We need a walking humanoid robot that carries boxes between racks and conveyors in our group's car plants. Carts can't follow: there are cable ducts up to 150 mm high to step over and fence gates 1 m wide and 1.9 m high. The load is a 600 x 400 x 320 mm Euro container weighing up to 40 kg with its contents, held across its length. The boxes stand flat on the shelf, so nothing gets underneath. The middle of their end walls is 0.9 to 1.1 m above the floor where it picks up and sets down. The floor plates on the mezzanine limit robot and box together to 150 kg. It's dry and indoors.

People work next to it. After a stop, or with a flat battery, it has to stay standing with the box held, and someone must then be able to free the box without the motors running. Its state must show from either side. It also has to see both the box and the floor that the box hides. Give each arm an ISO 9409-1-50-4-M6 tool face, because we have tooling for that, and run it on 48 V like our other mobile machines. The legs should manage 4,000 hours of walking with a load.

Our own automation team builds thirty a year and its fitters repair them on site, so keep to hand tools and few kinds of spares. We're a machine shop: no moulds or dies at that number, and our largest printer takes nothing longer than 350 mm.

## Design

## What 40 kg in front of a biped does

I plan for a 93 kg robot, so one foot may carry (93 + 40) x 9.81 = 1,305 N. Nothing gets under the box, so I size the squeeze to lift it by friction alone. Each side carries 196 N; at a friction of 0.8 it presses with 245 N. That squeeze loads the shoulders as much as the weight does.

The box's centre hangs about 0.49 m ahead of the hips. Battery, computers and spine therefore sit behind the hip axis. With the body's 59 kg centred about 130 mm back (an estimate), one hip carries (40 x 0.49 - 59 x 0.13) x 9.81 = 117 N m.

## Where the axes go

| Question | Chosen | Rejected, and why |
|---|---|---|
| Holding the box | Two 180 mm pads on its end walls | Forks need a gap under the box |
| Hip roll axis | 66 mm from the middle | Over the leg, at 194 mm, one-legged standing takes about 252 N m; the size 32 flat gear peaks at 247 |
| Ankle motors | Two ball screws in the shank | Two rotary drives put 4.2 kg of bought parts at the foot; the screw motors sit 344 mm higher |
| Hip yaw support | Output bearing above, trunnion bearing below, 122 mm apart | One 50 x 80 bearing would take the whole tilting moment, 1,138 N x 140 mm = 159 N m from weight alone |
| Eyes | Between the shoulders | A 220 mm head makes it 1,913 mm tall |

Each leg has six axes and each arm four: twenty in all. There is no waist or wrist axis; shoulder roll and arm rotation keep the pads parallel.

## Torque, axis by axis

Motor torque x ratio x 0.75 gives the rating unless the gear limits it. At the knee that is 1.9 x 80 x 0.75 = 114 N m.

| Axis | Needs, N m | Rated / peak |
|---|---|---|
| Hip roll | (99 kg x 0.066 + 17 kg x 0.254) x 9.81 = 106 | 151 / 247 |
| Hip yaw | Turning the leg; to be tested | 67 / 100 |
| Hip pitch | 117 without the lifted leg; its 17 kg use up the 25 left once centred 0.15 m ahead, so the mean over a step must be worked out | 142 / 280 |
| Knee | Weight line up to 87 mm from the knee, on one leg | 114 / 300 |
| Ankle pitch | Weight line up to 86 mm ahead | 112 / 240 |
| Ankle roll | 1,305 x 0.065 = 85 | 98 / 150 |
| Shoulder pitch | 118 load + 35 squeeze + about 14 arm = 167 | 180 / 300 |
| Shoulder roll | 245 x 0.54, less 10 that the load takes off = 122 | 140 / 229 |
| Arm rotation | 245 x 0.506 = 124 | 140 / 200 |
| Elbow | 196 x 0.492 + about 6 = 103 | 140 / 200 |

Shoulder roll is the tight one: with the pads lowered to 0.9 m it needs about 180 N m. A size 32 gear would cure it, but its drum is 130 mm across instead of 104. I keep size 25 only if its mean torque over a pick-up, still to be worked out, stays under 140 N m. Shoulder pitch exceeds its 180 too: with the box 0.64 m ahead of the hips, as at the top of the model's lift, load and squeeze alone take 146 + 37 = 183 N m, so the reach must be limited.

## One drive pattern for sixteen joints

Few spares means one construction in five sizes: frameless motor, strain-wave gear, crossed-roller output bearing and spring-applied brake. A thin shaft brings the joint's angle back through the hollow motor shaft, so one board reads both encoders.

Two hardened 6 mm dowels carry the torque from each hub into its link. The worst place is shoulder roll, where at peak torque each takes 229 / 0.038 = 6.0 kN, or 213 MPa in shear. Their holes are reamed in one set-up to 0.03 mm.

## Ankles that push

A 0.8 N m motor on a 2.5 mm lead gives 2π x 0.8 x 0.9 / 0.0025 = 1.8 kN. On the rear lever of 62 mm that is 112 N m. The rear screw pitches the ankle; the front one follows, and rolls the foot by the difference.

A spring beside the rear screw helps against the forward load. With 32 coils of 2.5 mm wire its rate is 81,500 x 2.5⁴ / (8 x 15.5³ x 32) = 3.34 N/mm. It works at every step, so it is shot-peened.

## Frames, skins and how thirty sets are made

| Pieces | Material | Process | What it asks of the shape |
|---|---|---|---|
| Pelvis, spine, limb frames, feet | Aluminium 7075-T6 | Milled | Pockets open to the cutter; bearing seats first |
| Drive housings, hubs, caps | Aluminium 7075-T6 | Turned, then milled | Seats concentric with the axis |
| Sole plates, pad discs, camera shelf | Aluminium 5052-H32 | Laser-cut; shelf bent | Flat outlines |
| Motor shafts, roll pins | 42CrMo4 | Turned, hardened, ground | Stock left on the seats |
| Covers | PA12 | Nylon powder printing | Mostly 1.5 mm walls, under 350 mm |
| Chest panel; camera window | ABS; acrylic | Laser-cut | Flat |
| Light rings | PC | Turned | Round |
| Soles; pad facings | NBR; natural rubber | Laser-cut | Sheet |

The thigh frame is a 72 x 40 mm beam with 2.5 mm walls, a 2 mm web and diagonal ribs. The spine is a tray with a 4 mm web and 4 mm side ribs; its ledge stands on the pelvis, so the battery carries no load.

Thigh covers would be 591 mm long and shank covers 403 mm, so both are split across. The torso cowl is bonded from sections. Thigh frame, shoulder fork, motor block and forearm frame each serve either side.

## Power, cables and stopping

A 48 V, 20 Ah battery feeds six fused branches, two to each leg and one to each arm. One cable per branch carries power, CAN and two stop lines from drive to drive, with free loops at the joints. Motors, gears, screws, guides, bearings, brakes, computers and sensors are bought.

On a stop the robot gets one second to stand on both feet. Then the motors go dead, all twenty brakes close and the contactor opens. The shoulder rings, steady until then, start to flash. Fed straight from the 24 V they would look the same in a run and after a stop, so they hang on a transistor on the power board, which the safety controller pulses; if its signal is lost, they go dark. The shoulder roll brake holds 1.3 x 160 = 208 N m, above the squeeze. A key switch, held over against its spring, opens shoulder roll and arm rotation so that the pads can be pushed apart; with a flat battery, a pack on the service socket feeds it. With a plain button anyone could drop 40 kg, so the key must come free from a folding stand only once the stand holds the box up. How that stand reaches the box at whatever height the robot stopped, and how its lock feels the weight, still has to be worked out. The shift's fitters hold a second key, for empty arms only, to repair joints or free someone caught between the pads.

Freeing the box moves the weight from (40 x 0.49 - 59 x 0.13) / 133 = 0.09 m ahead of the hips to about 59 x 0.13 / 93 = 0.08 m behind. Between steps the ankles stand 78 mm ahead of the hips, so the heels end only 126 - 78 = 48 mm behind them, and the robot would tip back onto whoever turns the key. On a stop the controller therefore sets both hips to 5° and both knees to 14°, which puts the ankles 470 x sin 9° - 455 x sin 5° = 34 mm behind the hips. The feet then reach from 222 - 34 = 188 mm ahead to 126 + 34 = 160 mm behind, which leaves 98 mm at the toes and about 80 mm at the heels. With the box, each ankle carries 1,305 x (0.09 + 0.034) / 2 = 81 N m; its brake holds 2π x 0.62 x 0.062 / 0.0025 = 97 N m. That is used up with the box 0.57 m ahead, so the reach must end before it. Taken from the usual stance, this one pushes hips and box 78 + 34 = 112 mm forward, which could crush someone against a rack. The robot therefore stands like this whenever it picks up or sets down, so that a stop there moves nothing; 81 N m is within the ankles' rated 112. The model shows its lift in the usual stance. How far a stop in walking still carries the box has to be measured, and the stop changed so that it crushes nobody. The stance has to be tested, with the box and as it is freed.

One camera looks 25° down at the box. Another in the waist looks under it at the floor.

## Building and repairing

Drives are built on the bench. Feet go onto shanks, shanks onto thighs, and legs onto the pelvis. Torso, shoulders and arms follow, and each limb gets its covers as it is built. Covers come off with hex keys, and each rotary drive's two plugs pull out from outside its cap. Two lifting eyes hold the robot while joints are freed.

## Check against the brief

| Target | Verdict |
|---|---|
| 40 kg box | To be tested: at friction 0.8 shoulder roll needs 122 N m against 140 rated, but that squeeze leaves the grip no margin, so the box is carried by its rim, whose strength isn't known |
| Pick-up at 0.9 to 1.1 m | Met at 1.1 m, missed at 0.9 m: upright, the forearms must slope across the box's rim, which stands out 16 mm where they leave less than 13, so the pad hubs must grow; shoulder roll needs about 180 N m there, over its rating but under its peak, so for moments only |
| 1.9 m high | Met: 100 + 470 + 455 + 668 = 1,693 mm |
| 1 m gate | Met standing: about 820 mm over the shoulders; walking with the weight over each foot in turn takes 820 + 2 x 95 = 1,010 mm, so the gait must sway less |
| 150 kg together | Met by estimate: my link budget is 81 kg, but the pieces add up to about 93, so 133 kg with the box; weigh the first |
| Step over 150 mm | Met in geometry: hip at 52° and knee at 80° lift the foot 220 mm; balance to be tested, and the ducts' width to be asked for |
| 4,000 hours | To be tested: the screws are estimated at 4,500 hours; gears, ankle springs and the frames' fatigue still have to be worked out |
| Stands and holds when stopped; box can be freed | Standing and holding designed in, to be tested; freeing the box is missed until the folding stand is designed |
| State visible | Met: each shoulder has a green ring, steady while the motors can move, flashing once a stop has made them dead, and dark without power |
| Sees box and floor | To be tested with a full-size box |
| Tool face, 48 V | Met: four M6 on a 50 mm circle; 48 V battery and motors |
| Dry, indoors | Met; oil would spoil the pads' natural rubber |
| People beside it | Open: no sensor watches its sides; contact and falls need a risk assessment before release |
| Thirty a year, no moulds, 350 mm printer | Met: the longest cover is 328 mm |
| Hand tools, few spares | Met for joints and covers: hex keys, and six gear sets, three motors and two brakes for sixteen joints; pressed and bonded drive parts need the bench |

The grip depends on clean rubber. The box's rim lies just above the pads and catches on them if it slips. Pressing with 245 N leaves no margin at friction 0.8, so before each lift the controller raises one pad and then the other against the rim, each until the load cells in the feet read 10 N more, and only then presses. An empty box weighs 12 N at each end, so it stays on the shelf until then. The pads carry the box by its rim; the rim's strength has to be tested.

The stand with its key, the stance on a stop, the flashing rings and the lift by the rim all protect people, so they hold up the robot's release until they are built and tested. The stand isn't in the model that follows.

design.py (build123d, millimetres) builds the pieces and their assembly, and ends with product, the parts list, where each made piece names the folder of its shop programs. Its other words: bodies: what moves as one, the first standing still; joins: how the copies of a body hold; joints: a tree, each at 0 in the pose drawn; loops: pins that close a linkage; couples: gears, screws, belts and cables; springs: their two ends; cables: drawn only; order: each copy with the way it comes from, and how far; show: about six seconds of the product at work; yearly: how many are made in a year; spec: the ratings, loads, sizes and flows of such a product; drives: what moves each axis; tools: tool points with their payload; balances: it walks, flies, swims or balances; tolerances: datums, sizes and fits that matter, by piece. Part 1 of 5:

FILE: design.py
"""40: a headless biped with twenty driven axes that carries 40 kg between two pads.

The robot faces -x and its left side is -y. Limb pieces are drawn for the left side in their link's frame
(x back, y inboard, z up when it stands straight); drive pieces stand on their axis, with z = 0 at the output bearing.
"""

import math
from collections import defaultdict, namedtuple
from contextlib import contextmanager
from functools import cache
from types import SimpleNamespace

from build123d import *


# Axes
ROLL_X, ROLL_Y = 180, 66  # hip roll bearing, behind the hip pitch axis and beside the middle
YAW_X, YAW_Y, YAW_Z = 140, 188, 58  # hip yaw bearing
LEG_Y, LEG_FACE = 194, -33  # plane of the leg, and the outer face of its bearings
THIGH, SHANK, ANKLE_Z, FOOT_Y = 455, 470, 100, 68
SLANT, SLANT_Z = 30, 34  # the ankle's roll axis: its angle to the floor, and its height over the pitch axis
RING_AT, SWEEP, RISE = (138, -172, 540), 8, 8  # light ring, and how the shoulder pitch axis points forward and up
PITCH_FACE, SHOULDER_OUT, ROLL_FACE, TWIST_FACE = 12, 165, -44, -70
UPPER_ARM, ELBOW_X, ELBOW_FACE, FOREARM = 395, -35, -38, 495

# Ranges, from standing straight with hanging arms
RANGES = {"hip roll": (-25, 15), "hip yaw": (-25, 25), "hip pitch": (-20, 115), "knee": (0, 120), "ankle pitch": (-25, 30), "ankle roll": (-18, 18),
          "shoulder pitch": (-45, 140), "shoulder roll": (-15, 90), "arm rotation": (-60, 60), "elbow": (0, 125)}

# Gear ratio, rated and peak torque in N m, and degrees a second
# Rated is the lesser of what the motor gives through its gear (75 % efficient, a ball screw 90 %) and the gear's limit for mean torque; no peak passes the gear's repeated peak
RATINGS = {"hip roll": (120, 151, 247, 180), "hip yaw": (100, 67, 100, 180), "hip pitch": (100, 142, 280, 240), "knee": (80, 114, 300, 300), "ankle pitch": (None, 112, 240, 180),
           "ankle roll": (None, 98, 150, 180), "shoulder pitch": (160, 180, 300, 90), "shoulder roll": (160, 140, 229, 90), "arm rotation": (160, 140, 200, 120), "elbow": (160, 140, 200, 120)}
PAYLOAD = 40

LEG_POSE = {"left": {"hip roll": 2, "hip yaw": 0, "hip pitch": 12, "knee": 14}, "right": {"hip roll": 4, "hip yaw": 0, "hip pitch": 7, "knee": 36}}
ARM_SWING, ELBOW_BEND, CRATE_TILT = 12, 72, 6

# Covers. Rows: place along the body, from and to across it, from and to through it, corner radius on each of those two sides
WALL, PANEL_WALL, SEAM = 1.5, 2, 0.4  # the thicker wall carries the buttons
DRUM_R, DRUM_Y, DRUM_EDGE = 68, (-36.4, 72), 8
THIGH_ROWS = [(0, -66, 24, -36, 35, 11, 26), (90, -66, 25, -36, 36, 11, 26), (145, -66.5, 28, -36, 43, 11, 24), (175, -66.5, 39, -36, 54, 10, 16), (202, -66.5, 54, -36, 62, 10, 13), (224, -66.5, 58, -36, 64, 10, 13)]
SHANK_ROWS = [(-478, -46, 59, -48, 30, 13, 26), (-400, -46, 59, -48, 31, 13, 26), (-245, -48, 61, -48, 35, 13, 26), (-180, -58, 63, -53, 38, 13, 20), (-120, -66, 64, -53, 38, 13, 18), (-75, -66, 64, -53, 38, 13, 18)]
TORSO_ROWS = [(132, -88, 88, 150, 266, 10, 28), (165, -118, 118, 139, 270, 10, 34), (250, -150, 150, 129, 270, 10, 35), (360, -165, 165, 122, 270, 10, 35), (460, -172, 172, 118, 270, 10, 35)]
HUMP_ROWS = [(271.2, -128, 128, 386, 562, 34, 40), (300, -120, 120, 394, 556, 34, 40), (313, -112, 112, 403, 548, 30, 34), (318, -98, 98, 417, 534, 24, 26)]  # on the back
SHOULDER_ROWS = [(8, -65, 65, -65, 65, 64, 64), (45, -67, 68, -64, 64, 50, 50), (110, -64, 87, -63, 63, 32, 32), (SHOULDER_OUT, -63.4, 94, -63, 63, 29, 29)]
SLEEVE_ROWS = [(-396, -54.5, 38, -42, 42, 41, 41), (-365, -54.5, 50, -50, 50, 49, 49), (-315, -54.8, 54.8, -54.8, 54.8, 54, 54), (-68, -55, 55, -55, 55, 54, 54)]
FOREARM_ROWS = [(-428, -36.5, 36.5, -36.5, 36.5, 36, 36), (-190, -48, 48, -48, 47, 47, 47), (-120, -51.5, 51.5, -55.5, 49, 33, 48), (-70, -54, 54, -57.6, 50, 19, 48), (-25, -56, 56, -57.6, 50, 13, 48)]
COWL_HALF, COWL_X, COWL_Z, COWL_RADII = 58, (100, 270), (463, 668), (8, 8, 70, 45)
COLLAR_X, COLLAR_Z, COLLAR_RADII, RING_D, RING_W = (-77, 132), (-76, 77), (75, 20, 55, 75), 152, 14
PANEL_X, PANEL_T = 140, 3
PANEL_EDGE = [(98, 170), (131, 250), (147, 360), (154, 457)]  # half width and height
ELBOW_R, BAND_R, BAND_X, BLOCK_R, BLOCK_Z = 63, 61, (-30, 35), 55.5, (-64, 57.5)
FOOT_OUTLINE = [(-222, -54, 38), (-90, -66, 300), (126, -56, 30), (126, 56, 30), (-90, 66, 300), (-222, 54, 38)]
FOOT_WALL, FOOT_WALL_X, FOOT_WALL_Z = 7, (-150, 100), -54  # the side walls, which carry the foot as two beams
PAD_D, PAD_FACE = 180, 50

# Rotary drives: five sizes of one pattern
# `kind`, `gearing`, `motor` and `bell` name the pieces that sizes share. Hip pitch and knee have the long gear, hip roll the flat one; the arms' motor is `longer` than that of the hip's yaw
# Shoulder pitch has the legs' gear, bearing and brake, and the arms' motor in a thinner `tail`
LEG = SimpleNamespace(name="Leg", kind="Leg", gearing="Leg", motor="Leg", bell="Leg", ring=130, d=126, tail=126, mount=118, bearing=(70, 100), lip=92, gear=110, gear_pcd=100, gear_w=17, gear_screw=(5, 25), cup=82,
                      wall=60, longer=0, out=(56, (25, 68)), flex=36, stator=(72, 115), rim=4.8, brake=(68, 60), cap=(3, 12, 120.5), waist=(114, 119), scallop=22)
ARM = SimpleNamespace(name="Arm", kind="Arm", gearing="Arm", motor="Arm", bell="Arm", ring=104, d=100, tail=100, mount=92.5, bearing=(50, 80), lip=73, gear=85, gear_pcd=75, gear_w=13, gear_screw=(4, 20), cup=63,
                      wall=53, longer=6, out=(38, (60,)), flex=30, stator=(52, 85), rim=3, brake=(56, 48), cap=(4, 12, 92.5), waist=(89, 89), scallop=16)
ROLL = SimpleNamespace(**vars(LEG) | {"name": "Roll", "gearing": "Roll", "gear_w": 9, "gear_screw": (4, 16), "wall": 38})
YAW = SimpleNamespace(**vars(ARM) | {"name": "Yaw", "motor": "Yaw", "longer": 0})
SHOULDER = SimpleNamespace(**vars(LEG) | {key: getattr(ARM, key) for key in ("motor", "tail", "longer", "stator", "rim", "cap")} | {"name": "Shoulder", "bell": "Shoulder", "waist": (114, 89)})
SIZES = LEG, ROLL, ARM, YAW, SHOULDER
BEARING_W, SEAT_T, SPIGOT_H, BOSS_H, BOSS_POCKET, HUB_END, FLEX_T, FLEX_PILOT, SHOULDER_STEP = 13, 16, 2, 4, 38, 16, 4, 16, 8
PLAY, CENTRING, PRESS, TIGHT, LEAD_IN = 0.04, 0.02, 0.02, 0.05, 0.5  # CENTRING: the play of all that centres a gear (H7/h6; milled spigots are finished to a gauge)
PINCH, SEAT_SHIM, CLAMP_GAP = 0.04, 0.2, 0.1  # retainer on the outer ring, set by the shim under it; link to hub, so that they clamp the inner ring
SHEET, PLATE = 3.04, 4.76
DOWEL, DOWEL_TIGHT, DOWEL_SLIP, DOWEL_OUT = (6, 20), 5.98, 6.02, 8  # hardened dowels carry the joints' torque in shear; their reamed holes, and how far they stand before a drive's bearing
DOWEL_POSITION = 0.03  # the zone in which each dowel's hole lies; all are reamed on the mill, the two of a pair in one set-up
# The motor's front is counted from the wall that carries the circular spline, and its rear from `back`, which lies `longer` behind the wall
WALL_T, WEB_T, SEAL_AT, FRONT_AT, STATOR_AT, ROTOR_AT, REAR_AT, BELL_AT, WAIST_AT = 8, 4, (1, 5), 5.5, (8, 30), (14.5, 25.5), 27, (32, 36), (25, 23)
BRAKE_AT, BRAKE_BORE, BRAKE_LEAD_R, NONIUS, MAGNET_AT, JOINT_MAGNET = (36, 50), 20, 22, (12, 30), (50.7, 52.7), (3, 50.2, 52.2)
BOARD_AT, BOARD_D, BOARD_T, BOARD_PCD, BRIDGE_HALF, BRIDGE_T, FET_Y, FET_H = 54, 78, 1.6, 63, 20, 6.35, -23.5, 1
CAP_D, CAP_BRIM, CAP_SQUARE, CAP_END, CAP_WALL, LEAD_R, SCALLOP = 84, 2.5, 94, 67, 2, 37, 30
LEAD_WAY, SKIRT = (33.5, 40.6, 33), (103, 3)  # the channel for the motor's leads in the end bell: its radii and its roof; the yaw cap's skirt, across and deep
SOCKET, SOCKET_R, PLUG, PLUG_R, PLUG_LEAD_R = (20, 8.4), (22, 38), (24, 10), 51.5, 47  # wide and high, and how far from the axis
SOCKET_AT, POWER_PINS, POWER_PIN_D = BOARD_AT + BOARD_T + SOCKET[1] / 2, [(29, -3), (29, 3)], 2.8
PHASE_HOLES, THERMISTOR_AT = [(-11, -33), (0, -35), (11, -33)], (23, -26)  # for the motor's leads, in the driver board
BUSH, LEAD_BUSHES = (3.5, 4.5), [Pos(Vector(at).normalized() * LEAD_R) for at in (*PHASE_HOLES, THERMISTOR_AT)]  # and in the end bell
SHAFT_BORE, ROTOR_BORE, ENCODER_D, ENCODER_SEAT, ENCODER_FROM = 8, 20, 5, 4, 9
FRONT_BEARING, REAR_BEARING, LIP_SEAL, INNER_SEAL, O_RING = (17, 26, 5), (15, 24, 5), (16, 24), (9, 2), (80, 1.5)
DISC_SPRING, SPRING_ROOM = (14.3, 23.7, 0.4, 0.9), 0.7  # behind the rear bearing: bore, outside, thickness and free height
SHAFT_D, SHAFT_FLAT, SHAFT_START, TUBE_BRIM = 14, 6.2, -9, 6
TRUNNION_BEARING, TRUNNION_FLOOR = (35, 55, 10), 4  # on the cap of the yaw drive

# Hip and thigh frames
NECK_HALF, NECK_Z, SPINE_X, WING_X, HIP_TAIL, HIP_PLATE_Y, GUSSET_X = 45, (70, 159), (238, 263), (20, 36), 103, (-47, -37), 71
CUP_R, CUP_Z, BRACKET_T, STRAP_SEAM, STRAP_Z, STRAP_R = 53, -10, 14, -26, (-78, -65), 42
BEAM_X, BEAM_Y, BEAM_HALF, BEAM_WALL, BEAM_WEB, BEAM_BAY, THIGH_SPLIT = (-57, 15), 7, 185, 2.5, 2, 52, -19  # its ribs run to and fro, one to a bay

# Shank and ankle: two ball screws, one before the other
WEB_Y, RIB_X, RIB_Y, SCREW_X, SCREW_Y = (-45, -39), (-1, 11), 3, (-22, 32), -9
KNEE_Y, KNEE_Z, THICK_TO, MOTOR_FACE = (-50, -37), -74, -188, -36  # the knee's plate keeps its thickness until the rib carries
SERVO_H, MOTOR_Z, MOTOR_Y, ANKLE_STATOR, ANKLE_STATOR_Z, ANKLE_BRAKE, ROTOR_SEAT, LEAD_SLOT = 11.5, (-165, -89), 19, (28, 50), (-146, -106), (48, 14), 10, (19, -136, -98)
THRUST_BEARING, THRUST_AT, THRUST_HALF = (12, 32, 15.9), MOTOR_Z[0] - 0.2, 20  # it stands proud of the block, so that the thrust plate clamps it
BALL_SCREW, SCREW_LEAD, SCREW_END, NUT_D, NUT_H, NOSE = 16, 2.5, -298, 28, 26, (24, 11)
SLIDER_HALF, SLIDER_Y, SLIDER_PIN, PIN_HOLE, GUIDE_L, RAIL_L, RAIL_PITCH, RAIL_Z = 16.5, (-23, 5), -118, 7.97, 58.8, 180, 40, (-440, -421)  # the lower ends of the front and the rear rail
GUIDES = (0,), (0, 60)  # over each slider's pin: one block lies right behind it, so that the link's side force doesn't twist it; the rear slider has two
LINK, LINK_T, LINK_EYE, BALL_D, BALL_W, BALL_SEAT, BALL_FACE, BALL_BOSS, LEVERS = 114, 8, 29, 18, 18, 22, 16, 14, ((-55, 0, 0), (62, -9, 0))
STROKES = (-407, -315), (-391, -331)  # of the sliders' pins
SPRING_Y, SPRING_D, SPRING_WIRE, SPRING_END, SPRING_LUG, SPRING_ROD = 18, 18, 2.5, -385, 10, 9.525
SPRING_COILS, SPRING_FREE = 32, 180  # active coils and free length of the ankle spring, which works at every step and is shot-peened
TAPER, ROLL_TAPER, PIN_L, PIN_HEAD, PIN_WASHER, TAPER_GAP, SHIM, NILOS = (20, 42, 15), (25, 47, 15), 62.5, (8, 3), (6, 5), 8, 0.5, 0.3  # head and washer: wider than the pin by, and thick
ROLL_EYE, ROLL_BORE = (38, 20), (14, 32)  # the roll pin's seat in the link, and the bore in the pin's end, where it is hardly bent
BOSS_D, BOSS_Y, LINK_Y, BAR_U, HEEL_X, HEEL_HALF, HEEL_TOP = 52, (-45, -3), (2, 20), (58, 78), (55, 124), 28, 22
HEEL_COVER_HALF = 34
SOLE_T, CELL_D, CELL_H, FOOT_Z, PEAK_Y, CELLS = 5, 30, 14, (-88, -72), (-57, -47), ((-180, 27), (91, 27))
HEEL_PAD = 36  # the foot is solid from here back, and ties the heel housing to both walls
SHANK_SPLIT, SHANK_SEAM = -20, -250  # the seam across the shank lets its covers fit the printer

# Arm frames
FORK_X, FORK_HALF, YOKE_D, YOKE_Z, TUBE_END, TUBE_FLOOR, TUBE_PCD, ELBOW_DISC = (-60, -48), 32, 116, -58, -298, 9, 58, (96, 12)
FORK_ARM, FORK_BASE, FORK_BLADE = (-35, -101), -15, 42  # inner face and end of its thick arm, outer face of its base, half the height of its blade
FOREARM_HALF, FOREARM_Y, FOREARM_SEAM, FOREARM_SPLIT, WRIST_Y = 22, (-55, -42), -125, -20, 7
TOOL_FACE = SimpleNamespace(d=63, pcd=50, bore=31.5, pin=6)  # ISO 9409-1-50-4-M6
PAD_T, FACING_T = PLATE, 5
PAD_HUB = PAD_FACE - FOREARM_HALF - PAD_T - FACING_T

# Torso
SPINE_EDGE = [(45, 88, 8), (45, 128, 20), (100, 170, 30), (122, 300, 20), (138, 462, 20), (168, 484, 10), (159, 582, 10)]
RIB_FRONT, RIB_STEP, RIB_T, RIB_TOP, LEDGE_T = 183, 210, 4, (476, 491), 16  # the spine is a tray: its deep side ribs, and their ledge, which stands on the pelvis
SPINE_WEB, SPINE_TOP, BATTERY, POWER_BOARD, POWER_AT, STANDOFF = 4, 582, (82, 170, 165), (150, 90), (-30, 395), 8
BATTERY_Z, WINDOW, WINDOW_T, SIGHT_Z, EYE_AT, WELL = 265, (104, 478, 618), 1.5, 568, (250, 93), 23
SHELF_HALF, SHELF_BEND, SHELF_R, SHELF_FLANGE, CAMERA_TILT, CAMERA = 32, 156, 4, 31, 25, (90, 25, 25)


def frame(origin, z, x=None):
    return Location(Plane(origin=origin, x_dir=x, z_dir=z))


FLIP = Rot(180, 0, 0)
INBOARD = frame((0, 0, 0), (0, 1, 0), (1, 0, 0))
OUTBOARD = frame((0, 0, 0), (0, -1, 0), (1, 0, 0))
BACKWARD = frame((0, 0, 0), (1, 0, 0), (0, 0, 1))
FORWARD = frame((0, 0, 0), (-1, 0, 0), (0, 0, 1))
RING = Pos(RING_AT) * Rot(-RISE, 0, 0) * Rot(0, 0, -SWEEP)
SPINE_IN_RING = RING.inverse() * Pos(SPINE_X[0], RING_AT[1], RING_AT[2]) * Rot(-RISE, 0, 0)
SLANTED = Pos(0, 0, SLANT_Z) * Rot(0, SLANT, 0)  # x runs down the ankle's roll axis

# Where each drive sits in the link that holds its motor
ROLL_SEAT = Pos(ROLL_X, -ROLL_Y, 0) * BACKWARD
YAW_SEAT = Pos(0, 0, YAW_Z) * FLIP
LEG_SEAT = Pos(0, LEG_FACE, 0) * frame((0, 0, 0), (0, 1, 0), (0, 0, 1))
PITCH_SEAT = Pos(0, PITCH_FACE, 0) * frame((0, 0, 0), (0, 1, 0), (0, 0, 1))
SHOULDER_SEAT = Pos(ROLL_FACE, 0, 0) * frame((0, 0, 0), (1, 0, 0), (0, 1, 0))
TWIST_SEAT = Pos(0, 0, TWIST_FACE) * FLIP
ELBOW_SEAT = Pos(0, ELBOW_FACE, 0) * INBOARD
THIGH_SEATS = [Pos(0, 0, THIGH / 2) * LEG_SEAT * Rot(0, 0, 180), Pos(0, 0, -THIGH / 2) * LEG_SEAT]
SOCKETS = [Pos(0, 0, SOCKET_AT) * Rot(0, 0, turn) for turn in (0, 180)]
CASES = {name: (size, at * Rot(0, 0, turn)) for name, size, at, turn in (  # turned so that the sockets face their cables
    ("hip roll", ROLL, ROLL_SEAT, 90), ("hip yaw", YAW, YAW_SEAT, 30), ("hip pitch", LEG, THIGH_SEATS[0], 0), ("knee", LEG, THIGH_SEATS[1], 90),
    ("shoulder pitch", SHOULDER, PITCH_SEAT, 0), ("shoulder roll", ARM, SHOULDER_SEAT, 0), ("arm rotation", ARM, TWIST_SEAT, 60), ("elbow", ARM, ELBOW_SEAT, 0))}
FLANGE = Pos(SHELF_BEND, 0, SPINE_TOP + SHEET + SHELF_R) * Rot(0, 90 - CAMERA_TILT, 0) * Pos(0, 0, -SHELF_R - SHEET)  # of the camera's shelf: it runs along -x, and the camera looks along -z
CAMERA_AT = FLANGE * Pos(CAMERA[2] / 2 + 1 - SHELF_FLANGE, 0, 0)
SPRING_AT = Pos(SCREW_X[1], SPRING_Y, 0)

# Screws: standard, thread, length, what they pass before their thread grips, and where their heads bear. All are set with thread-locker; cap screws are class 12.9
Screws = namedtuple("Screws", "standard d length grip seats")
CAP, FLAT, BUTTON = "ISO4762", "ISO10642", "ISO7380"
SCREW_NAMES = {CAP: "Cap", FLAT: "Countersunk", BUTTON: "Button"}
PITCH = {3: 0.5, 4: 0.7, 5: 0.8, 6: 1, 8: 1.25}
CLEAR = {3: 3.4, 4: 4.5, 5: 5.5, 6: 6.6, 8: 9}
CAP_HEAD = {3: 5.5, 4: 7, 5: 8.5, 6: 10, 8: 13}
FLAT_HEAD, BUTTON_HEAD = 2.24, (1.75, 0.55)  # in diameters


def pitch_circle(pcd, count, z, start=0, facing=Location()):
    return [Rot(0, 0, start + 360 * k / count) * Pos(pcd / 2, 0, z) * facing for k in range(count)]


def spots(facing, *points):
    return [Pos(p) * facing for p in points]


def moved(screws, at):
    return screws._replace(seats=[at * s for s in screws.seats])


BRIM_SCREWS = Screws(CAP, 4, 16, BELL_AT[1] - BELL_AT[0] + TUBE_BRIM, pitch_circle(ARM.cap[2], 12, BELL_AT[1] + TUBE_BRIM, 15))  # where the cap or tube bears load; a plain cap takes four of their holes
BOARD_SCREWS = Screws(CAP, 3, 25, BOARD_AT + BOARD_T - BELL_AT[1], pitch_circle(BOARD_PCD, 3, BOARD_AT + BOARD_T, 90))
for size in SIZES:
    thread, length, pcd = size.cap
    size.back = size.wall + size.longer
    size.mount_screws = Screws(FLAT, 4, 25, SHEET + SEAT_T, pitch_circle(size.mount, 12, -SHEET, 15, FLIP))
    size.out_screws = Screws(CAP, 6, 20, 7.5, [at for angle in size.out[1] for way in (1, -1) for at in pitch_circle(size.out[0], 2, SPIGOT_H - 7.5, way * angle, FLIP)])
    size.dowels = pitch_circle(size.out[0], 2, -DOWEL_OUT)
    size.flex_screws = Screws(CAP, 8, 16, FLEX_T, pitch_circle(size.flex, 6, HUB_END + FLEX_T, 30))
    size.gear_screws = Screws(CAP, *size.gear_screw, size.gear_w, pitch_circle(size.gear_pcd, 12, size.wall - size.gear_w, 0, FLIP))
    size.brake_screws = Screws(CAP, 3, 16, 11, pitch_circle(size.brake[1], 3, BRAKE_AT[0] + 11, 30))
    size.cap_screws = BRIM_SCREWS if size is YAW else Screws(CAP, thread, length, BELL_AT[1] - BELL_AT[0] + CAP_BRIM, pitch_circle(pcd, 4, BELL_AT[1] + CAP_BRIM, 45))
    size.rear_screws = size.cap_screws if size.kind == "Leg" else BRIM_SCREWS
    size.deep_screws = size.out_screws._replace(standard=FLAT)  # where no counterbore can be milled
DEEP_RECESS = 16

UP = Location()
NECK_SCREWS = Screws(FLAT, 8, 40, 25, spots(BACKWARD, *[(SPINE_X[1], y, z) for y in (-31, 31) for z in (98, 122, 146)]))
LEDGE_SCREWS = Screws(CAP, 6, 25, LEDGE_T, spots(UP, *[(RIB_FRONT + 9, y, NECK_Z[1] + LEDGE_T) for y in (-32, 32)]))
WAIST_SCREWS = Screws(FLAT, 4, 10, 3, spots(FORWARD, (ROLL_X - 3, -39, 115), (ROLL_X - 3, 39, 115)))
PELVIS_SCREWS = Screws(FLAT, 4, 12, 4, spots(BACKWARD, (ROLL_X + SEAT_T + 4, 0, -52), (ROLL_X + SEAT_T + 4, 0, 52)))
BLOCK_SCREWS = Screws(FLAT, 4, 10, 3, spots(BACKWARD, (WING_X[1] + 3, 48, -18), (WING_X[1] + 3, 48, -35)))
GUSSET_SCREWS = Screws(FLAT, 8, 25, 10, spots(OUTBOARD, *[(82, HIP_PLATE_Y[0], z) for z in (36, 17, -2, -51)]))
GUSSET_DOWELS = spots(INBOARD, *[(82, HIP_PLATE_Y[1], z) for z in (52, -18)])  # they carry the leg's moment in shear; both are in the bracket, so that the strap is free to follow its trunnion
STRAP_SCREWS = Screws(CAP, 6, 55, 45, spots(FLIP, *[(77.5, y, STRAP_SEAM - 45) for y in (-8, 24)]))
COUPLING_AT = Pos(WING_X[0], 67, -5) * FORWARD  # of the knee's cable, on the hip block
COUPLING_SCREWS = Screws(CAP, 3, 8, 2, spots(UP, (-10, 12, 2), (10, 12, 2)))
HIP_COVER_SCREWS = Screws(FLAT, 4, 10, 3, spots(OUTBOARD, (-32, -50, 32), (56, -50, -36)))
KNEE_COVER_SCREWS = Screws(FLAT, 4, 10, 3, spots(OUTBOARD, (-24, KNEE_Y[0] - 3, -58), (24, KNEE_Y[0] - 3, -58)))
THIGH_OUTER_SCREWS = Screws(FLAT, 4, 10, 3, spots(OUTBOARD, *[(BEAM_X[0] + 7, LEG_FACE - 3, k * BEAM_BAY) for k in (1, 3)]))
THIGH_INNER_SCREWS = Screws(FLAT, 4, 10, 3, spots(INBOARD, *[(sum(BEAM_X) / 2, BEAM_Y + 3, k * BEAM_BAY) for k in (0.5, 2.5)]))
SHANK_OUTER_SCREWS = Screws(FLAT, 4, 8, 3, spots(OUTBOARD, *[(x, WEB_Y[0] - 3, z) for z in (-218, -283, -412) for x in (-18, 28)][:-1]))
SHANK_TOP_SCREWS = Screws(FLAT, 4, 8, 3, spots(OUTBOARD, *[(x, KNEE_Y[0] - 3, -86) for x in (-18, 28)]))
SHANK_EDGE_SCREWS = Screws(FLAT, 3, 8, 3, spots(OUTBOARD, *[(-41, KNEE_Y[0] - 3, -110 - 15 * k) for k in range(4)]))
SHANK_INNER_SCREWS = Screws(FLAT, 4, 10, 3, spots(INBOARD, *[(sum(RIB_X) / 2, RIB_Y + 3, z) for z in (-185, -230, -283, -380)]))
SHANK_COVER_SCREWS = SHANK_OUTER_SCREWS, SHANK_TOP_SCREWS, SHANK_EDGE_SCREWS, SHANK_INNER_SCREWS
MOTOR_SCREWS = Screws(FLAT, 6, 25, MOTOR_FACE - KNEE_Y[0], spots(OUTBOARD, *[(sum(SCREW_X) / 2, KNEE_Y[0], -104 - 18 * k) for k in range(4)]))
MOTOR_DOWELS = spots(INBOARD, *[(sum(SCREW_X) / 2 + x, MOTOR_FACE - 12, -156) for x in (-22, 22)])  # they take the ball screws' thrust
RAIL_SCREWS = Screws(FLAT, 4, 12, WEB_Y[1] - WEB_Y[0], spots(OUTBOARD, *[(0, WEB_Y[0], 10 + k * RAIL_PITCH) for k in range(5)]))
RAILS_AT = [Pos(x, 0, z) for x, z in zip(SCREW_X, RAIL_Z)]
GUIDE_SCREWS = Screws(CAP, 3, 8, 4, spots(INBOARD, *[(x, SLIDER_Y[0] + 4, SLIDER_PIN + z) for x in (-12.5, 12.5) for z in (-12.5, 12.5)]))
THRUST_SCREWS = Screws(FLAT, 4, 12, PLATE + MOTOR_Z[0] - THRUST_AT, pitch_circle(41, 4, THRUST_AT - PLATE, 45, FLIP))
ENCODER_AT = MOTOR_Z[1] + SHEET
ENCODER_SCREWS = Screws(CAP, 3, 10, SHEET + 2, spots(UP, (21.5, -21.5, ENCODER_AT + 2), (21.5, 21.5, ENCODER_AT + 2)))
ANKLE_BRAKE_SCREWS = Screws(FLAT, 3, 8, SHEET, pitch_circle(41, 2, ENCODER_AT, 90))
SERVO_SCREWS = Screws(CAP, 3, 8, 3, spots(INBOARD, (-13, MOTOR_Y + 3, -143), (13, MOTOR_Y + 3, -143)))
SPRING_SCREW = Screws(CAP, 6, 12, 1.6, [Pos(0, 0, SPRING_END - 1.6) * FLIP])
PIN_SCREW = Screws(FLAT, 8, 20, PIN_WASHER[1] + SHIM, [Pos(0, 0, PIN_L + SHIM + PIN_WASHER[1])])
FRONT_BALL_SCREW = Screws(BUTTON, 8, 30, BALL_W, spots(OUTBOARD, (LEVERS[0][0], LEVERS[0][1] - BALL_W / 2 - FOOT_Y, 0)))  # its low head passes the rail
REAR_BALL_SCREW = Screws(CAP, 8, 30, BALL_W, spots(OUTBOARD, (LEVERS[1][0], LEVERS[1][1] - BALL_W / 2, 0)))
CELL_Z = -ANKLE_Z + SOLE_T + PLATE
CELL_SPOTS = [(x, side * y) for x, y in CELLS for side in (-1, 1)]
SOLE_SCREWS = Screws(FLAT, 5, 10, PLATE, spots(FLIP, *[(x, y, CELL_Z - PLATE) for x, y in CELL_SPOTS]))
CELL_SCREWS = Screws(FLAT, 5, 10, FOOT_Z[1] - CELL_Z - CELL_H, spots(UP, *[(x, y, FOOT_Z[1]) for x, y in CELL_SPOTS]))
HEEL_SCREWS = Screws(CAP, 6, 20, 9, spots(FLIP, *[(x, y, FOOT_Z[1] - 9) for x in (63, 116) for y in (-20, 20)]))
HEEL_COVER_SCREWS = Screws(FLAT, 4, 10, 3, [Pos(90, 0, -48) * way * Pos(0, 0, HEEL_HALF + 3) for way in (OUTBOARD, INBOARD)])
PEAK_SCREWS = Screws(FLAT, 6, 45, FOOT_WALL_Z - FOOT_Z[0], spots(FLIP, *[(x, sum(PEAK_Y) / 2, FOOT_Z[0]) for x in (-104, -78, -52)]))
TOE_SCREWS = Screws(FLAT, 4, 8, 4, spots(UP, *[(-90, y, FOOT_Z[1] + 4) for y in (-27, -9, 9, 27)], (-20, 26, FOOT_Z[1] + 4)))
AMPLIFIER_SCREWS = Screws(FLAT, 3, 8, CELL_SCREWS.grip, spots(UP, (-152, 0, FOOT_Z[1]), (-112, 0, FOOT_Z[1])))
BRACKET_SCREWS = Screws(FLAT, 8, 40, 25, [SPINE_IN_RING * Pos(25, y, z) * BACKWARD for y in (22, 45) for z in (-26, 22)])
RING_SCREWS = Screws(CAP, 3, 16, 8, [PITCH_SEAT * s for s in pitch_circle(SHOULDER.mount, 3, -8, 0, FLIP)])  # on spacers, which stand in the retainer's scallops
RING_SPACER = PITCH_FACE - RING_W / 2
FRONT_LOBE_SCREWS = Screws(FLAT, 4, 10, 3, spots(FORWARD, *[(FORK_X[0] - 3, y, z) for y, z in ((-62, -18), (-62, 18), (-98, 0))]))
REAR_LOBE_SCREWS = Screws(FLAT, 4, 10, 4, spots(BACKWARD, (4, -45, 54), (4, -100, 54), (4, -45, -54)))  # into the front cover, clear of the cable as the shoulder turns
BAND_SCREWS = Screws(FLAT, 4, 10, 3, [Pos(8, 43, -50) * INBOARD, Pos(8, -43, -50) * OUTBOARD])
TUBE_HOLES = pitch_circle(TUBE_PCD, 6, TUBE_END - ELBOW_DISC[1], 30, FLIP)  # six, so that the tube serves either side
TUBE_SCREWS = Screws(FLAT, 6, 20, ELBOW_DISC[1], [TUBE_HOLES[k] for k in (0, 1, 2, 3, 5)])
TUBE_DOWELS = [CASES["arm rotation"][1] * at for at in pitch_circle(TUBE_PCD, 2, TWIST_FACE - TUBE_END - TUBE_FLOOR - 2)]
SLEEVE_SCREWS = Screws(FLAT, 4, 8, 2.8, [Pos(0, 0, z) * way * Pos(0, 0, d / 2 + 2.8) for d, z in ((ARM.ring, TWIST_FACE - SEAT_T / 2), (ELBOW_DISC[0], TUBE_END - ELBOW_DISC[1] / 2))
                                         for way in (OUTBOARD, INBOARD)])
ELBOW_SCREWS = Screws(FLAT, 4, 10, 4, [Pos(0, ELBOW_FACE + SEAT_T / 2, 0) * way * Pos(0, 0, ARM.ring / 2 + 4) for way in (FORWARD, FLIP)])
ELBOW_CAP_SCREWS = Screws(FLAT, 4, 10, 3, spots(OUTBOARD, *[(side * x, y - 3, z) for side in (-1, 1) for x, y, z in ((23.5, FOREARM_Y[0], 23.5), (12, -FOREARM_HALF, -108))]))  # none in the forearm's root
CUFF_SCREWS = Screws(FLAT, 4, 10, 3, spots(INBOARD, (-12, FOREARM_HALF + 3, -108), (12, FOREARM_HALF + 3, -108)))
FOREARM_SCREWS = Screws(FLAT, 4, 10, 3, [Pos(0, 0, z) * way * Pos(0, 0, FOREARM_HALF + 3) for z in (-270, -412) for way in (OUTBOARD, INBOARD)])
WRIST_SCREWS = Screws(FLAT, 4, 20, 13, spots(OUTBOARD, (0, -27, -FOREARM), (0, -27, -FOREARM + 35)))
WRIST_SEAM_SCREWS = Screws(FLAT, 3, 8, 3, spots(OUTBOARD, *[(x, -FOREARM_HALF - 3, -435) for x in (-15, 15)]))
PAD_SCREWS = Screws(FLAT, 6, 35, PAD_HUB + PAD_T, pitch_circle(TOOL_FACE.pcd, 4, PAD_HUB + PAD_T, 45))
TOOL_AT = Pos(0, FOREARM_HALF, -FOREARM) * frame((0, 0, 0), (0, 1, 0), (0, 0, 1))
TOOL_PIN = Pos(TOOL_FACE.pcd / 2, 0, 0)
ARM_IMU_AT, FOOT_IMU_AT = Pos(0, -FOREARM_HALF, -225) * frame((0, 0, 0), (0, -1, 0), (0, 0, 1)), Pos(-60, 0, CELL_Z + CELL_H) * FLIP
TORSO_IMU_AT = Pos(SPINE_X[0], 0, 545) * FORWARD
IMU_SCREWS = Screws(CAP, 3, 6, 2, spots(UP, (0, -12, 2), (0, 12, 2)))
BATTERY_SCREWS = Screws(CAP, 6, 12, SPINE_WEB, spots(BACKWARD, *[(SPINE_X[0] + SPINE_WEB, y, BATTERY_Z + z) for y in (-70, 70) for z in (-60, 60)]))
POWER_FRAME = frame((SPINE_X[0] - STANDOFF, *POWER_AT), (-1, 0, 0), (0, -1, 0))
POWER_SCREWS = Screws(CAP, 3, 14, STANDOFF + BOARD_T, spots(UP, *[(x * (POWER_BOARD[0] / 2 - 5), y * (POWER_BOARD[1] / 2 - 5), BOARD_T) for x in (-1, 1) for y in (-1, 1)]))
UNITS = {  # bought boxes on the spine's web: middle (y, z), size (deep, wide, high), on its back or its front
    "Converter": ((0, 490), (16, 62, 58), False), "Brake resistor": ((-68, 486), (24, 56, 60), False), "Vision computer": ((-52, 490), (58, 96, 104), True), "Motion computer": ((52, 490), (26, 92, 104), True),
    "Safety controller": ((30, 412), (22, 90, 36), True), "Contactor": ((80, 400), (46, 44, 60), False)}
UNIT_SCREWS = {name: Screws(FLAT, 3, 10, SPINE_WEB, spots(FORWARD if back else BACKWARD, *[(SPINE_X[0] + (0 if back else SPINE_WEB), y + k * (wide / 2 - 8), z + k * (high / 2 - 8)) for k in (-1, 1)]))
               for name, ((y, z), (deep, wide, high), back) in UNITS.items()}
SHELF_SCREWS = Screws(FLAT, 4, 12, SHEET, spots(UP, (250, -18, SPINE_TOP + SHEET), (250, 18, SPINE_TOP + SHEET)))
CAMERA_SCREWS = Screws(CAP, 3, 8, SHEET, spots(UP, (0, -22.5, SHEET), (0, 22.5, SHEET)))
EYES = spots(UP, *[(EYE_AT[0], side * EYE_AT[1], SPINE_TOP) for side in (-1, 1)])
FLANK_SCREWS = Screws(FLAT, 4, 12, 5, spots(BACKWARD, (SPINE_X[1] + 5, -40, 205), (SPINE_X[1] + 5, -98, 325), (SPINE_X[1] + 5, -40, 325)))
HUMP_SCREWS = Screws(FLAT, 4, 20, 12, spots(BACKWARD, *[(SPINE_X[1] + 12, y, z) for y in (-114, 114) for z in (435, 515)]))
COWL_SCREWS = Screws(FLAT, 4, 12, 5, spots(BACKWARD, (SPINE_X[1] + 5, -70, 573), (SPINE_X[1] + 5, 70, 573)))
COWL_SPLIT = 185
BROW_SCREWS = Screws(FLAT, 4, 10, 4, spots(BACKWARD, (COWL_SPLIT + 4, -38, 658), (COWL_SPLIT + 4, 38, 658)))
PANEL_SCREWS = Screws(FLAT, 4, 10, PANEL_T, spots(FORWARD, *[(PANEL_X, side * y, z) for side in (-1, 1) for y, z in ((92, 184), (131, 315), (144, 444))]))
STOP_AT, RELEASE_AT, SWITCH_AT, CHARGE_AT, SERVICE_AT = (Pos(HUMP_ROWS[-1][0], y, z) * BACKWARD for y, z in ((34, 496), (78, 496), (22, 448), (50, 448), (78, 448)))
PANEL_D, PANEL_DEEP = 19, 26  # of the buttons and sockets beside the stop button
PANEL_UNITS = {"Release switch": RELEASE_AT, "Main switch": SWITCH_AT, "Charging socket": CHARGE_AT, "Service socket": SERVICE_AT}
WAIST_LOW, WAIST_HIGH, FLOOR_CAMERA = (164, 72), (146, 104), (40, 12, 18)  # the waist's sloping face; behind it a camera looks under the load at the floor
WAIST_SLOPE = frame([(WAIST_LOW[0] + WAIST_HIGH[0]) / 2, 0, (WAIST_LOW[1] + WAIST_HIGH[1]) / 2], (WAIST_LOW[1] - WAIST_HIGH[1], 0, WAIST_HIGH[0] - WAIST_LOW[0]), (0, 1, 0))
FLOOR_CAMERA_SCREWS = Screws(FLAT, 3, 8, 3, [WAIST_SLOPE * Pos(x, 0, 0) for x in (-15, 15)])

# Where a leg's cable crosses a joint it is tied near the axis, and the free loop is longer than its ties ever lie apart
# Across the shoulder's fork and round its band the cable is not tied: these corners only shape loops that have slack for the whole range
LEG_CABLE, ARM_CABLE, CONTROL_CABLE, SENSOR_CABLE, WIRE, PHASE_WIRE, BATTERY_CABLE, BEND = 8, 6, 5, 4, 3, 2.2, 8, 3.1
PLUGS = {"battery plus": (-63, 6), "battery minus": (-63, -11), "left hip": (28, -30), "left knee": (4, -30), "right knee": (-20, -30), "right hip": (-44, -30), "left arm": (50, 30), "right arm": (-15, 30),
         "left ring": (68, 28), "right ring": (-50, 36), "converter": (17, 33), "controls": (52, -35), "resistor": (66, -6), "release": (-64, 30), "service": (-64, 20)}  # on the power board
FUSES = {name: (x, y - math.copysign(9, y)) for name, (x, y) in PLUGS.items() if name.endswith(("hip", "knee", "arm"))} | {"resistor": (61, 10)}
TERMINAL_PINS, TERMINAL_HOLE = [(2.54 * i, 2.54 * j) for i in range(-2, 3) for j in range(-2, 3)], 1.5  # of the battery's terminals: pressed-in M6 bushes for 180 A
PLUG_H, RING_PORT = 8, (30.5, -53)
LIGHT_SWITCH_AT = 30, 2  # on the power board


def lead(joint, socket, aside=0, back=0):
    """Where a lead leaves the plug in one of a drive's two sockets, and its first corner, which lies so far round the drive or back along it."""
    size, at = CASES[joint]
    at, way = at * Pos(0, 0, size.back) * SOCKETS[socket] * Pos(PLUG_LEAD_R, 0, 0), Vector(0, aside, back)
    return [tuple((at * Pos(p)).position) for p in (way.normalized() * PLUG[not aside] / 2, way)]


def plug(name, x=None, side="left"):
    """A point before a plug of the power board."""
    at = (POWER_FRAME * Pos(*PLUGS[name], PLUG_H)).position
    return x or at.X, at.Y if side == "left" else -at.Y, at.Z


WAIST_RUN = [(190, -112, 365), (175, -108, 300), (175, -102, 149), (224, -68, 145), (248, -66, 104), (278, -58, 84), *reversed(lead("hip roll", 1, 46))]
KNEE_RUN = [(176, -112, 365), (162, -108, 300), (162, -100, 176), (164, -78, 150), (143, -60, 125)]
ROLL_OUT_RUN = lead("hip roll", 0, 23)
YAW_IN_RUN = [(84, 14, -63), *reversed(lead("hip yaw", 0, -40))]
YAW_OUT_RUN = [*lead("hip yaw", 1, 75), (-50, 74, -100)]
PITCH_IN_RUN = [(-16, 130, THIGH / 2 + 18), *reversed(lead("hip pitch", 1, back=45))]
COUPLING_ENDS = [tuple((COUPLING_AT * Pos(x, 0, 7)).position) for x in (-46, -20, 20, 36)]
COUPLING_IN_RUN = [(1, 121, 13), (10, 118, 5), (10, 118, COUPLING_ENDS[0][2]), *COUPLING_ENDS[:2]]
THIGH_RUN = [(-26, 143, THIGH / 2 - 3), (-17, 138, 203), (-46, 64, 167), (-44, 20, 128), (-48, 18, 58), (-66, 35, 22)]
KNEE_OUT_RUN = [*lead("knee", 0, back=45), (19, 125, -THIGH / 2 - 12)]
SHANK_IN_RUN = [(0, 61, -105), (SCREW_X[1], 55, -120), (SCREW_X[1], MOTOR_Y + SERVO_H, -120)]
SHANK_RUN = [(SCREW_X[0], 28, -138), (SCREW_X[0], 28, -175), (-20, 14, -230), (-20, 14, -400), (14, 34, -432), (25, 34, -SHANK - 10), (17, 50, -SHANK - 5)]
FOOT_RUN = [(-84, -44, 13), (-132, -12, -48), (-132, -12, CELL_Z + CELL_H)]
RING_RUN = [*lead("shoulder pitch", 0, 30), (60, 116, 16), (58, 98, -30), (RING_PORT[0] + 1, 82, RING_PORT[1] - 2), (RING_PORT[0], 50, RING_PORT[1]), (RING_PORT[0], -18, RING_PORT[1])]
FORK_RUN = [(14, -65, -14), (12, -80, -2), (8, -86, 36), (60, -90, 36), (64, -102, -26), (72, -128, -42)]  # the loop is drawn in as the arm is raised sideways
ROLL_IN_RUN = [(74, 0, -51), (74, -24, -49), *reversed(lead("shoulder roll", 1, 26))]
BAND_RUN = [*lead("shoulder roll", 0, 26), (56, 35, 43), (24, 24, 50), (12, -4, 56), (10, -40, 39), (10, -64, 22), (14, -66, -22), (28, -62, -66), (52, -42, -84), (60, -28, -104)]
SLEEVE_RUN = [(60, -20, -150), *reversed(lead("arm rotation", 0, -42))]
TUBE_RUN = [*lead("arm rotation", 1, back=146), (-56, 48, -342), (-74, 66, -357), *(tuple(Vector(at) + (ELBOW_X, 0, -UPPER_ARM)) for at in reversed(lead("elbow", 1, 23)))]
ELBOW_OUT_RUN = [*lead("elbow", 0, -30), (46, 52, 30), (46, 16, 36), (66, -8, 72), (88, -34, 70), (96, -60, 16), (62, -68, -14), (26, -67, -2)]
FOREARM_RUN = [(0, -65, 2), (0, -52.8, -26), (0, -52.8, -76), (0, -27, -118), (0, -27, -214)]
LIGHT_RUN = [(-50.7, -1.5, -48.3), (-RING_PORT[0], -1.5, RING_PORT[1]), (-RING_PORT[0], 42, RING_PORT[1]), (0, 66, -62), (30, 76, -62), (34, 84, -84)]
FLOOR_CAMERA_RUN = [(167, 0, 97), (172, 0, 116), (134, 0, 124), (133, 0, 170), (136, 0, 312), (150, 0, 338), (150, -22, 380), (150, -30, 490), (204, -30, 554), (254, -30, 554), (254, -30, 542)]


# ---------------------------------------------------------------- Features

ADD, CUT, KEEP = Mode.ADD, Mode.SUBTRACT, Mode.INTERSECT
SIDE = Plane((0, 0, 0), (1, 0, 0), (0, -1, 0))  # sketched in x and z
FRONT = Plane((0, 0, 0), (0, 1, 0), (1, 0, 0))  # sketched in y and z


def outline(corners):
    """A face through corners (u, v) or (u, v, radius)."""
    with BuildSketch() as sketch:
        Polygon(*[c[:2] for c in corners], align=None)
        for c in (c for c in corners if len(c) > 2):
            fillet(sketch.vertices().sort_by_distance((c[0], c[1], 0))[0], c[2])
    return sketch.sketch.face()


def disc(d, u=0, v=0):
    return Face(Wire.make_circle(d / 2, Plane((u, v, 0))))


def oblong(u0, u1, v0, v1, r=0):
    return outline([(u, v, r) if r else (u, v) for u, v in ((u0, v0), (u1, v0), (u1, v1), (u0, v1))])


def both_ways(half):
    """The corners of a shape that is symmetric about u = 0, from those at u > 0."""
    return [*half, *[(-c[0], *c[1:]) for c in reversed(half)]]


def raise_on(plane, face, start, end, mode):
    extrude(plane.offset(start) * face, end - start, dir=plane.z_dir, mode=mode)


def along_x(face, x0, x1, mode=ADD):
    raise_on(FRONT, face, x0, x1, mode)


def along_y(face, y0, y1, mode=ADD):
    raise_on(SIDE, face, -y1, -y0, mode)


def along_z(face, z0, z1, mode=ADD):
    raise_on(Plane.XY, face, z0, z1, mode)


def block(x0, x1, y0, y1, z0, z1, mode=ADD):
    along_z(oblong(x0, x1, y0, y1), z0, z1, mode)


def turned(corners, *places, mode=ADD):
    """Revolves the corners (radius, z) or (radius, z, fillet) about z, at each of the places."""
    body = Solid.revolve(SIDE * outline(corners), 360, Axis.Z)
    with Locations(*places or [Location()]):
        add(body, mode=mode)


def ring(bore, d, z0, z1, *places, mode=ADD):
    turned([(bore / 2, z0), (d / 2, z0), (d / 2, z1), (bore / 2, z1)], *places, mode=mode)


def rod(d, z0, z1, *places, mode=ADD):
    ring(0, d, z0, z1, *places, mode=mode)


def stations(rows):
    """Rows at even steps, on curves that pass through the given ones and don't overshoot them."""
    rates = [[(v - u) / (b[0] - a[0]) for u, v in zip(a, b)] for a, b in zip(rows, rows[1:])]
    slopes = [rates[0], *([2 * p * q / (p + q) if p * q > 0 else 0 for p, q in zip(a, b)] for a, b in zip(rates, rates[1:])), rates[-1]]
    count, out = max(round((rows[-1][0] - rows[0][0]) / 22), 9), []
    for i in range(count + 1):
        w = rows[0][0] + (rows[-1][0] - rows[0][0]) * i / count
        k = max(j for j in range(len(rates)) if rows[j][0] <= w)
        h = rows[k + 1][0] - rows[k][0]
        t = (w - rows[k][0]) / h
        out.append([(1 + 2 * t) * (1 - t) ** 2 * a + t * (1 - t) ** 2 * h * p + t * t * (3 - 2 * t) * b + t * t * (t - 1) * h * q
                    for a, b, p, q in zip(rows[k], rows[k + 1], slopes[k], slopes[k + 1])])
    return out

def section(u, v, radii, wall=0):
    """A rounded rectangle, less the wall."""
    u0, u1, v0, v1 = u[0] + wall, u[1] - wall, v[0] + wall, v[1] - wall
    most, edges, ends = min(u1 - u0, v1 - v0) / 2 - 0.3, [], []
    for k, (x, y) in enumerate(((u0, v0), (u1, v0), (u1, v1), (u0, v1))):
        r = min(radii[k] - wall, most)
        centre = Vector(x + (r if x == u0 else -r), y + (r if y == v0 else -r))
        ends.append([centre + Vector(r, 0).rotate(Axis.Z, 180 + 90 * k + a) for a in (0, 45, 90)])
    for k in range(4):
        edges += [Edge.make_three_point_arc(*ends[k]), Edge.make_line(ends[k][2], ends[(k + 1) % 4][0])]
    return Wire(edges)


def lofted(rows, wall=0, on=Plane.XY, ends=(-1, -1)):
    """A smooth body through the rows; with a wall, the room inside it, whose ends lie so far in."""
    rows = stations(rows)
    if wall:
        rows[0][0], rows[-1][0] = rows[0][0] + ends[0], rows[-1][0] - ends[1]
    return Solid.make_loft([on.offset(w) * section((u0, u1), (v0, v1), (r0, r0, r1, r1), wall) for w, u0, u1, v0, v1, r0, r1 in rows])


def passages(screws, sink=0):
    """Clearance holes, countersunk for flat heads; the heads lie `sink` below the surface."""
    r = CLEAR[screws.d] / 2
    if screws.standard == FLAT:
        head = FLAT_HEAD * screws.d / 2
        seat = [(r, r - head), (head, 0), *[(head, sink)] * bool(sink)]
    else:
        head = CAP_HEAD[screws.d] / 2 + 0.5
        seat = [(r, 0), *[(head, 0), (head, sink)] * bool(sink)]
    turned([(0, -screws.grip), (r, -screws.grip), *seat, (0, sink)], *screws.seats, mode=CUT)


def tapped(screws, through=0):
    """Their threads: through so thick a wall, or blind, with room for the tap."""
    top, r, pitch = -screws.grip, screws.d / 2, PITCH[screws.d]
    if through:
        return rod(screws.d, top - through, top, *screws.seats, mode=CUT)
    end = -screws.length - 2 * pitch
    turned([(0, top), (r, top), (r, end), (r - pitch / 2, end), (r - pitch / 2, end - 2 * pitch), (0, end - 2 * pitch)], *screws.seats, mode=CUT)


def inserts(screws):
    """Holes for heat-set inserts under their heads."""
    rod(screws.d + 1, -screws.length - 2, -screws.grip, *screws.seats, mode=CUT)


def seat(size, at, spigot=True):
    """A drive's place in a link: the seat of its output bearing, and the spigot for its housing."""
    if spigot:
        ring(size.lip, size.gear - CENTRING, SEAT_T, SEAT_T + SPIGOT_H, at)
    r, lip, deep = size.bearing[1] / 2, size.lip / 2, BEARING_W - PINCH + SEAT_SHIM
    turned([(0, 0), (r + LEAD_IN, 0), (r, LEAD_IN), (r, deep), (lip, deep), (lip, SEAT_T + SPIGOT_H), (0, SEAT_T + SPIGOT_H)], at, mode=CUT)
    rod(CLEAR[4], 0, SEAT_T, *[at * Pos(s.position.X, s.position.Y, 0) for s in size.mount_screws.seats], mode=CUT)


def output_boss(size, at, sink, deep=False):
    """What a link has where it is bolted to a drive's hub: a boss that clamps the inner ring, a spigot in it, and holes for the hub's dowels."""
    r, pilot = (size.bearing[0] + SHOULDER_STEP) / 2, (size.bearing[0] - PLAY) / 2
    turned([(0, -BOSS_H), (r, -BOSS_H), (r, 0), (pilot, 0), (pilot, SPIGOT_H - LEAD_IN), (pilot - LEAD_IN, SPIGOT_H), (0, SPIGOT_H)], at)
    rod(DOWEL_SLIP, -1.5, DOWEL_OUT + SPIGOT_H, *[at * pin for pin in size.dowels], mode=CUT)
    if size.kind == "Leg" and not deep:
        rod(BOSS_POCKET, -sink - 2.5, SPIGOT_H, at, mode=CUT)
    if not deep:
        return passages(moved(size.out_screws, at), sink)
    screws, head, wide = moved(size.deep_screws, at), FLAT_HEAD * size.deep_screws.d / 2, DEEP_RECESS / 2
    passages(screws)
    turned([(0, 0), (head, 0), (wide, (wide - head) / math.tan(math.radians(59))), (wide, sink), (0, sink)], *screws.seats, mode=CUT)  # as the drill leaves it


def hollow(outer, room, *fixings, reach=40):
    """A cover: the outer body less its room, with a boss and a sunk hole for each screw."""
    bosses = [at * Solid.make_cylinder(6.5, reach + s.grip, Plane.XY.offset(-s.grip)) for s in fixings for at in s.seats]
    add(outer)
    add(room.cut(*bosses) if bosses else room, mode=CUT)
    for screws in fixings:
        passages(screws, reach)


def part_of(shell, x=(-600, 600), y=(-600, 600), z=(-800, 800)):
    """What lies between the seams."""
    with BuildPart() as cover:
        add(shell)
        block(*x, *y, *z, KEEP)
    return cover.part


def cable_way(points, d=ARM_CABLE + 4):
    """Room for a cable from one point to the next."""
    for a, b in zip(points, points[1:]):
        rod(d, -2, (Vector(b) - Vector(a)).length + 2, frame(a, Vector(b) - Vector(a)), mode=CUT)


def some(screws, *numbers):
    return screws._replace(seats=[screws.seats[k] for k in numbers])


@cache
def mirrored(make, plane="XZ"):
    """The piece of the other side."""
    with BuildPart() as piece:
        add(make().mirror(getattr(Plane, plane)))
    return piece.part


# ---------------------------------------------------------------- Outer bodies; with a wall, the rooms inside them


@cache
def thigh_body(wall=0):
    """The upper half, about the middle of the thigh; the lower half is its mirror image."""
    r, y0, y1 = DRUM_R - wall, DRUM_Y[0] + wall, DRUM_Y[1] - wall
    with BuildPart() as body:
        add(lofted(THIGH_ROWS, wall, ends=(-1, 0)))
        turned([(0, y0), (r, y0), (r, y1, DRUM_EDGE - wall), (0, y1)], Pos(0, 0, THIGH / 2) * INBOARD)
    return body.part


@cache
def shank_body(wall=0):
    with BuildPart() as body:
        add(lofted(SHANK_ROWS, wall, ends=(-1, wall)))
    return body.part


@cache
def knee_body():
    with BuildPart() as body:
        with BuildSketch() as face:
            Circle(DRUM_R - 2)
            add(outline([(-60, 0), (-60, -90), (60, -90), (48, -50), (40, 0)]))
        along_y(face.sketch, KNEE_Y[0] - 3, -37.2)
        fillet(body.faces().sort_by(Axis.Y)[0].edges(), 5)
        block(-80, 80, -60, 0, -100, -74.6, CUT)
        along_z(outline([(-DRUM_R - 4, -47.5, 20), (-24, -47.5), (-24, 44), (-DRUM_R - 4, 44, 26)]), -74.2, -2)
        rod(2 * DRUM_R + 2, -37.2, 50, INBOARD, mode=CUT)
    return body.part


@cache
def hip_body():
    with BuildPart() as body:
        along_y(outline([(-DRUM_R, -66, 65.9), (HIP_TAIL, -66, 5), (HIP_TAIL, 69, 14), (-DRUM_R, 69, 67)]), -50, -37.2)
        fillet(body.faces().sort_by(Axis.Y)[0].edges(), 4.5)
    return body.part


@cache
def block_body(wall=0):
    r = BLOCK_R - wall
    with BuildPart() as body:
        along_z(outline([(-r, -r, r - 1), (r + 1, -r, 12 - wall), (r + 1, r, 12 - wall), (-r, r, r - 1)]), BLOCK_Z[0] + wall, BLOCK_Z[1] + wall)
        fillet(body.faces().sort_by(Axis.Z)[0].edges(), 6 - wall)
    return body.part


@cache
def heel_body(wall=0):
    half, face = HEEL_COVER_HALF - wall, TAPERS_AT[0] - 2 + wall
    with BuildPart() as body:
        along_x(outline(both_ways([(half, FOOT_Z[1] - wall), (half, HEEL_TOP - wall, half - 0.1)])), HEEL_X[0] + wall, HEEL_X[1] + 2.2 - wall)
        fillet(body.faces().sort_by(Axis.X)[-1].edges().sort_by(Axis.Z)[1:], 5 - wall)
        rod(200, -50, face, ROLL_PIN, mode=CUT)
    return body.part


@cache
def pelvis_body(wall=0):
    with BuildPart() as body:
        along_x(oblong(-135 + wall, 135 - wall, -69 + wall, 80 - wall, 22 - wall), ROLL_X + 20 - wall, 263 - wall)
        fillet(body.faces().sort_by(Axis.X)[-1].edges(), 6 - wall)
    return body.part


@cache
def waist_body(wall=0):
    (x0, z0), (x1, z1) = WAIST_LOW, WAIST_HIGH
    low = outline([(x0 + wall, -22, 3), (176.5 + wall, -40 + wall), (176.5 + wall, 40 - wall), (x0 + wall, 22, 3)])
    high = outline([(x1 + wall, -46, 8), (176.5 + wall, -70 + wall), (176.5 + wall, 70 - wall), (x1 + wall, 46, 8)])
    with BuildPart() as body:
        loft([Pos(0, 0, z0 + wall) * low, Pos(0, 0, z1) * high, Pos(0, 0, 131.6 - wall) * high], ruled=True)
    return body.part
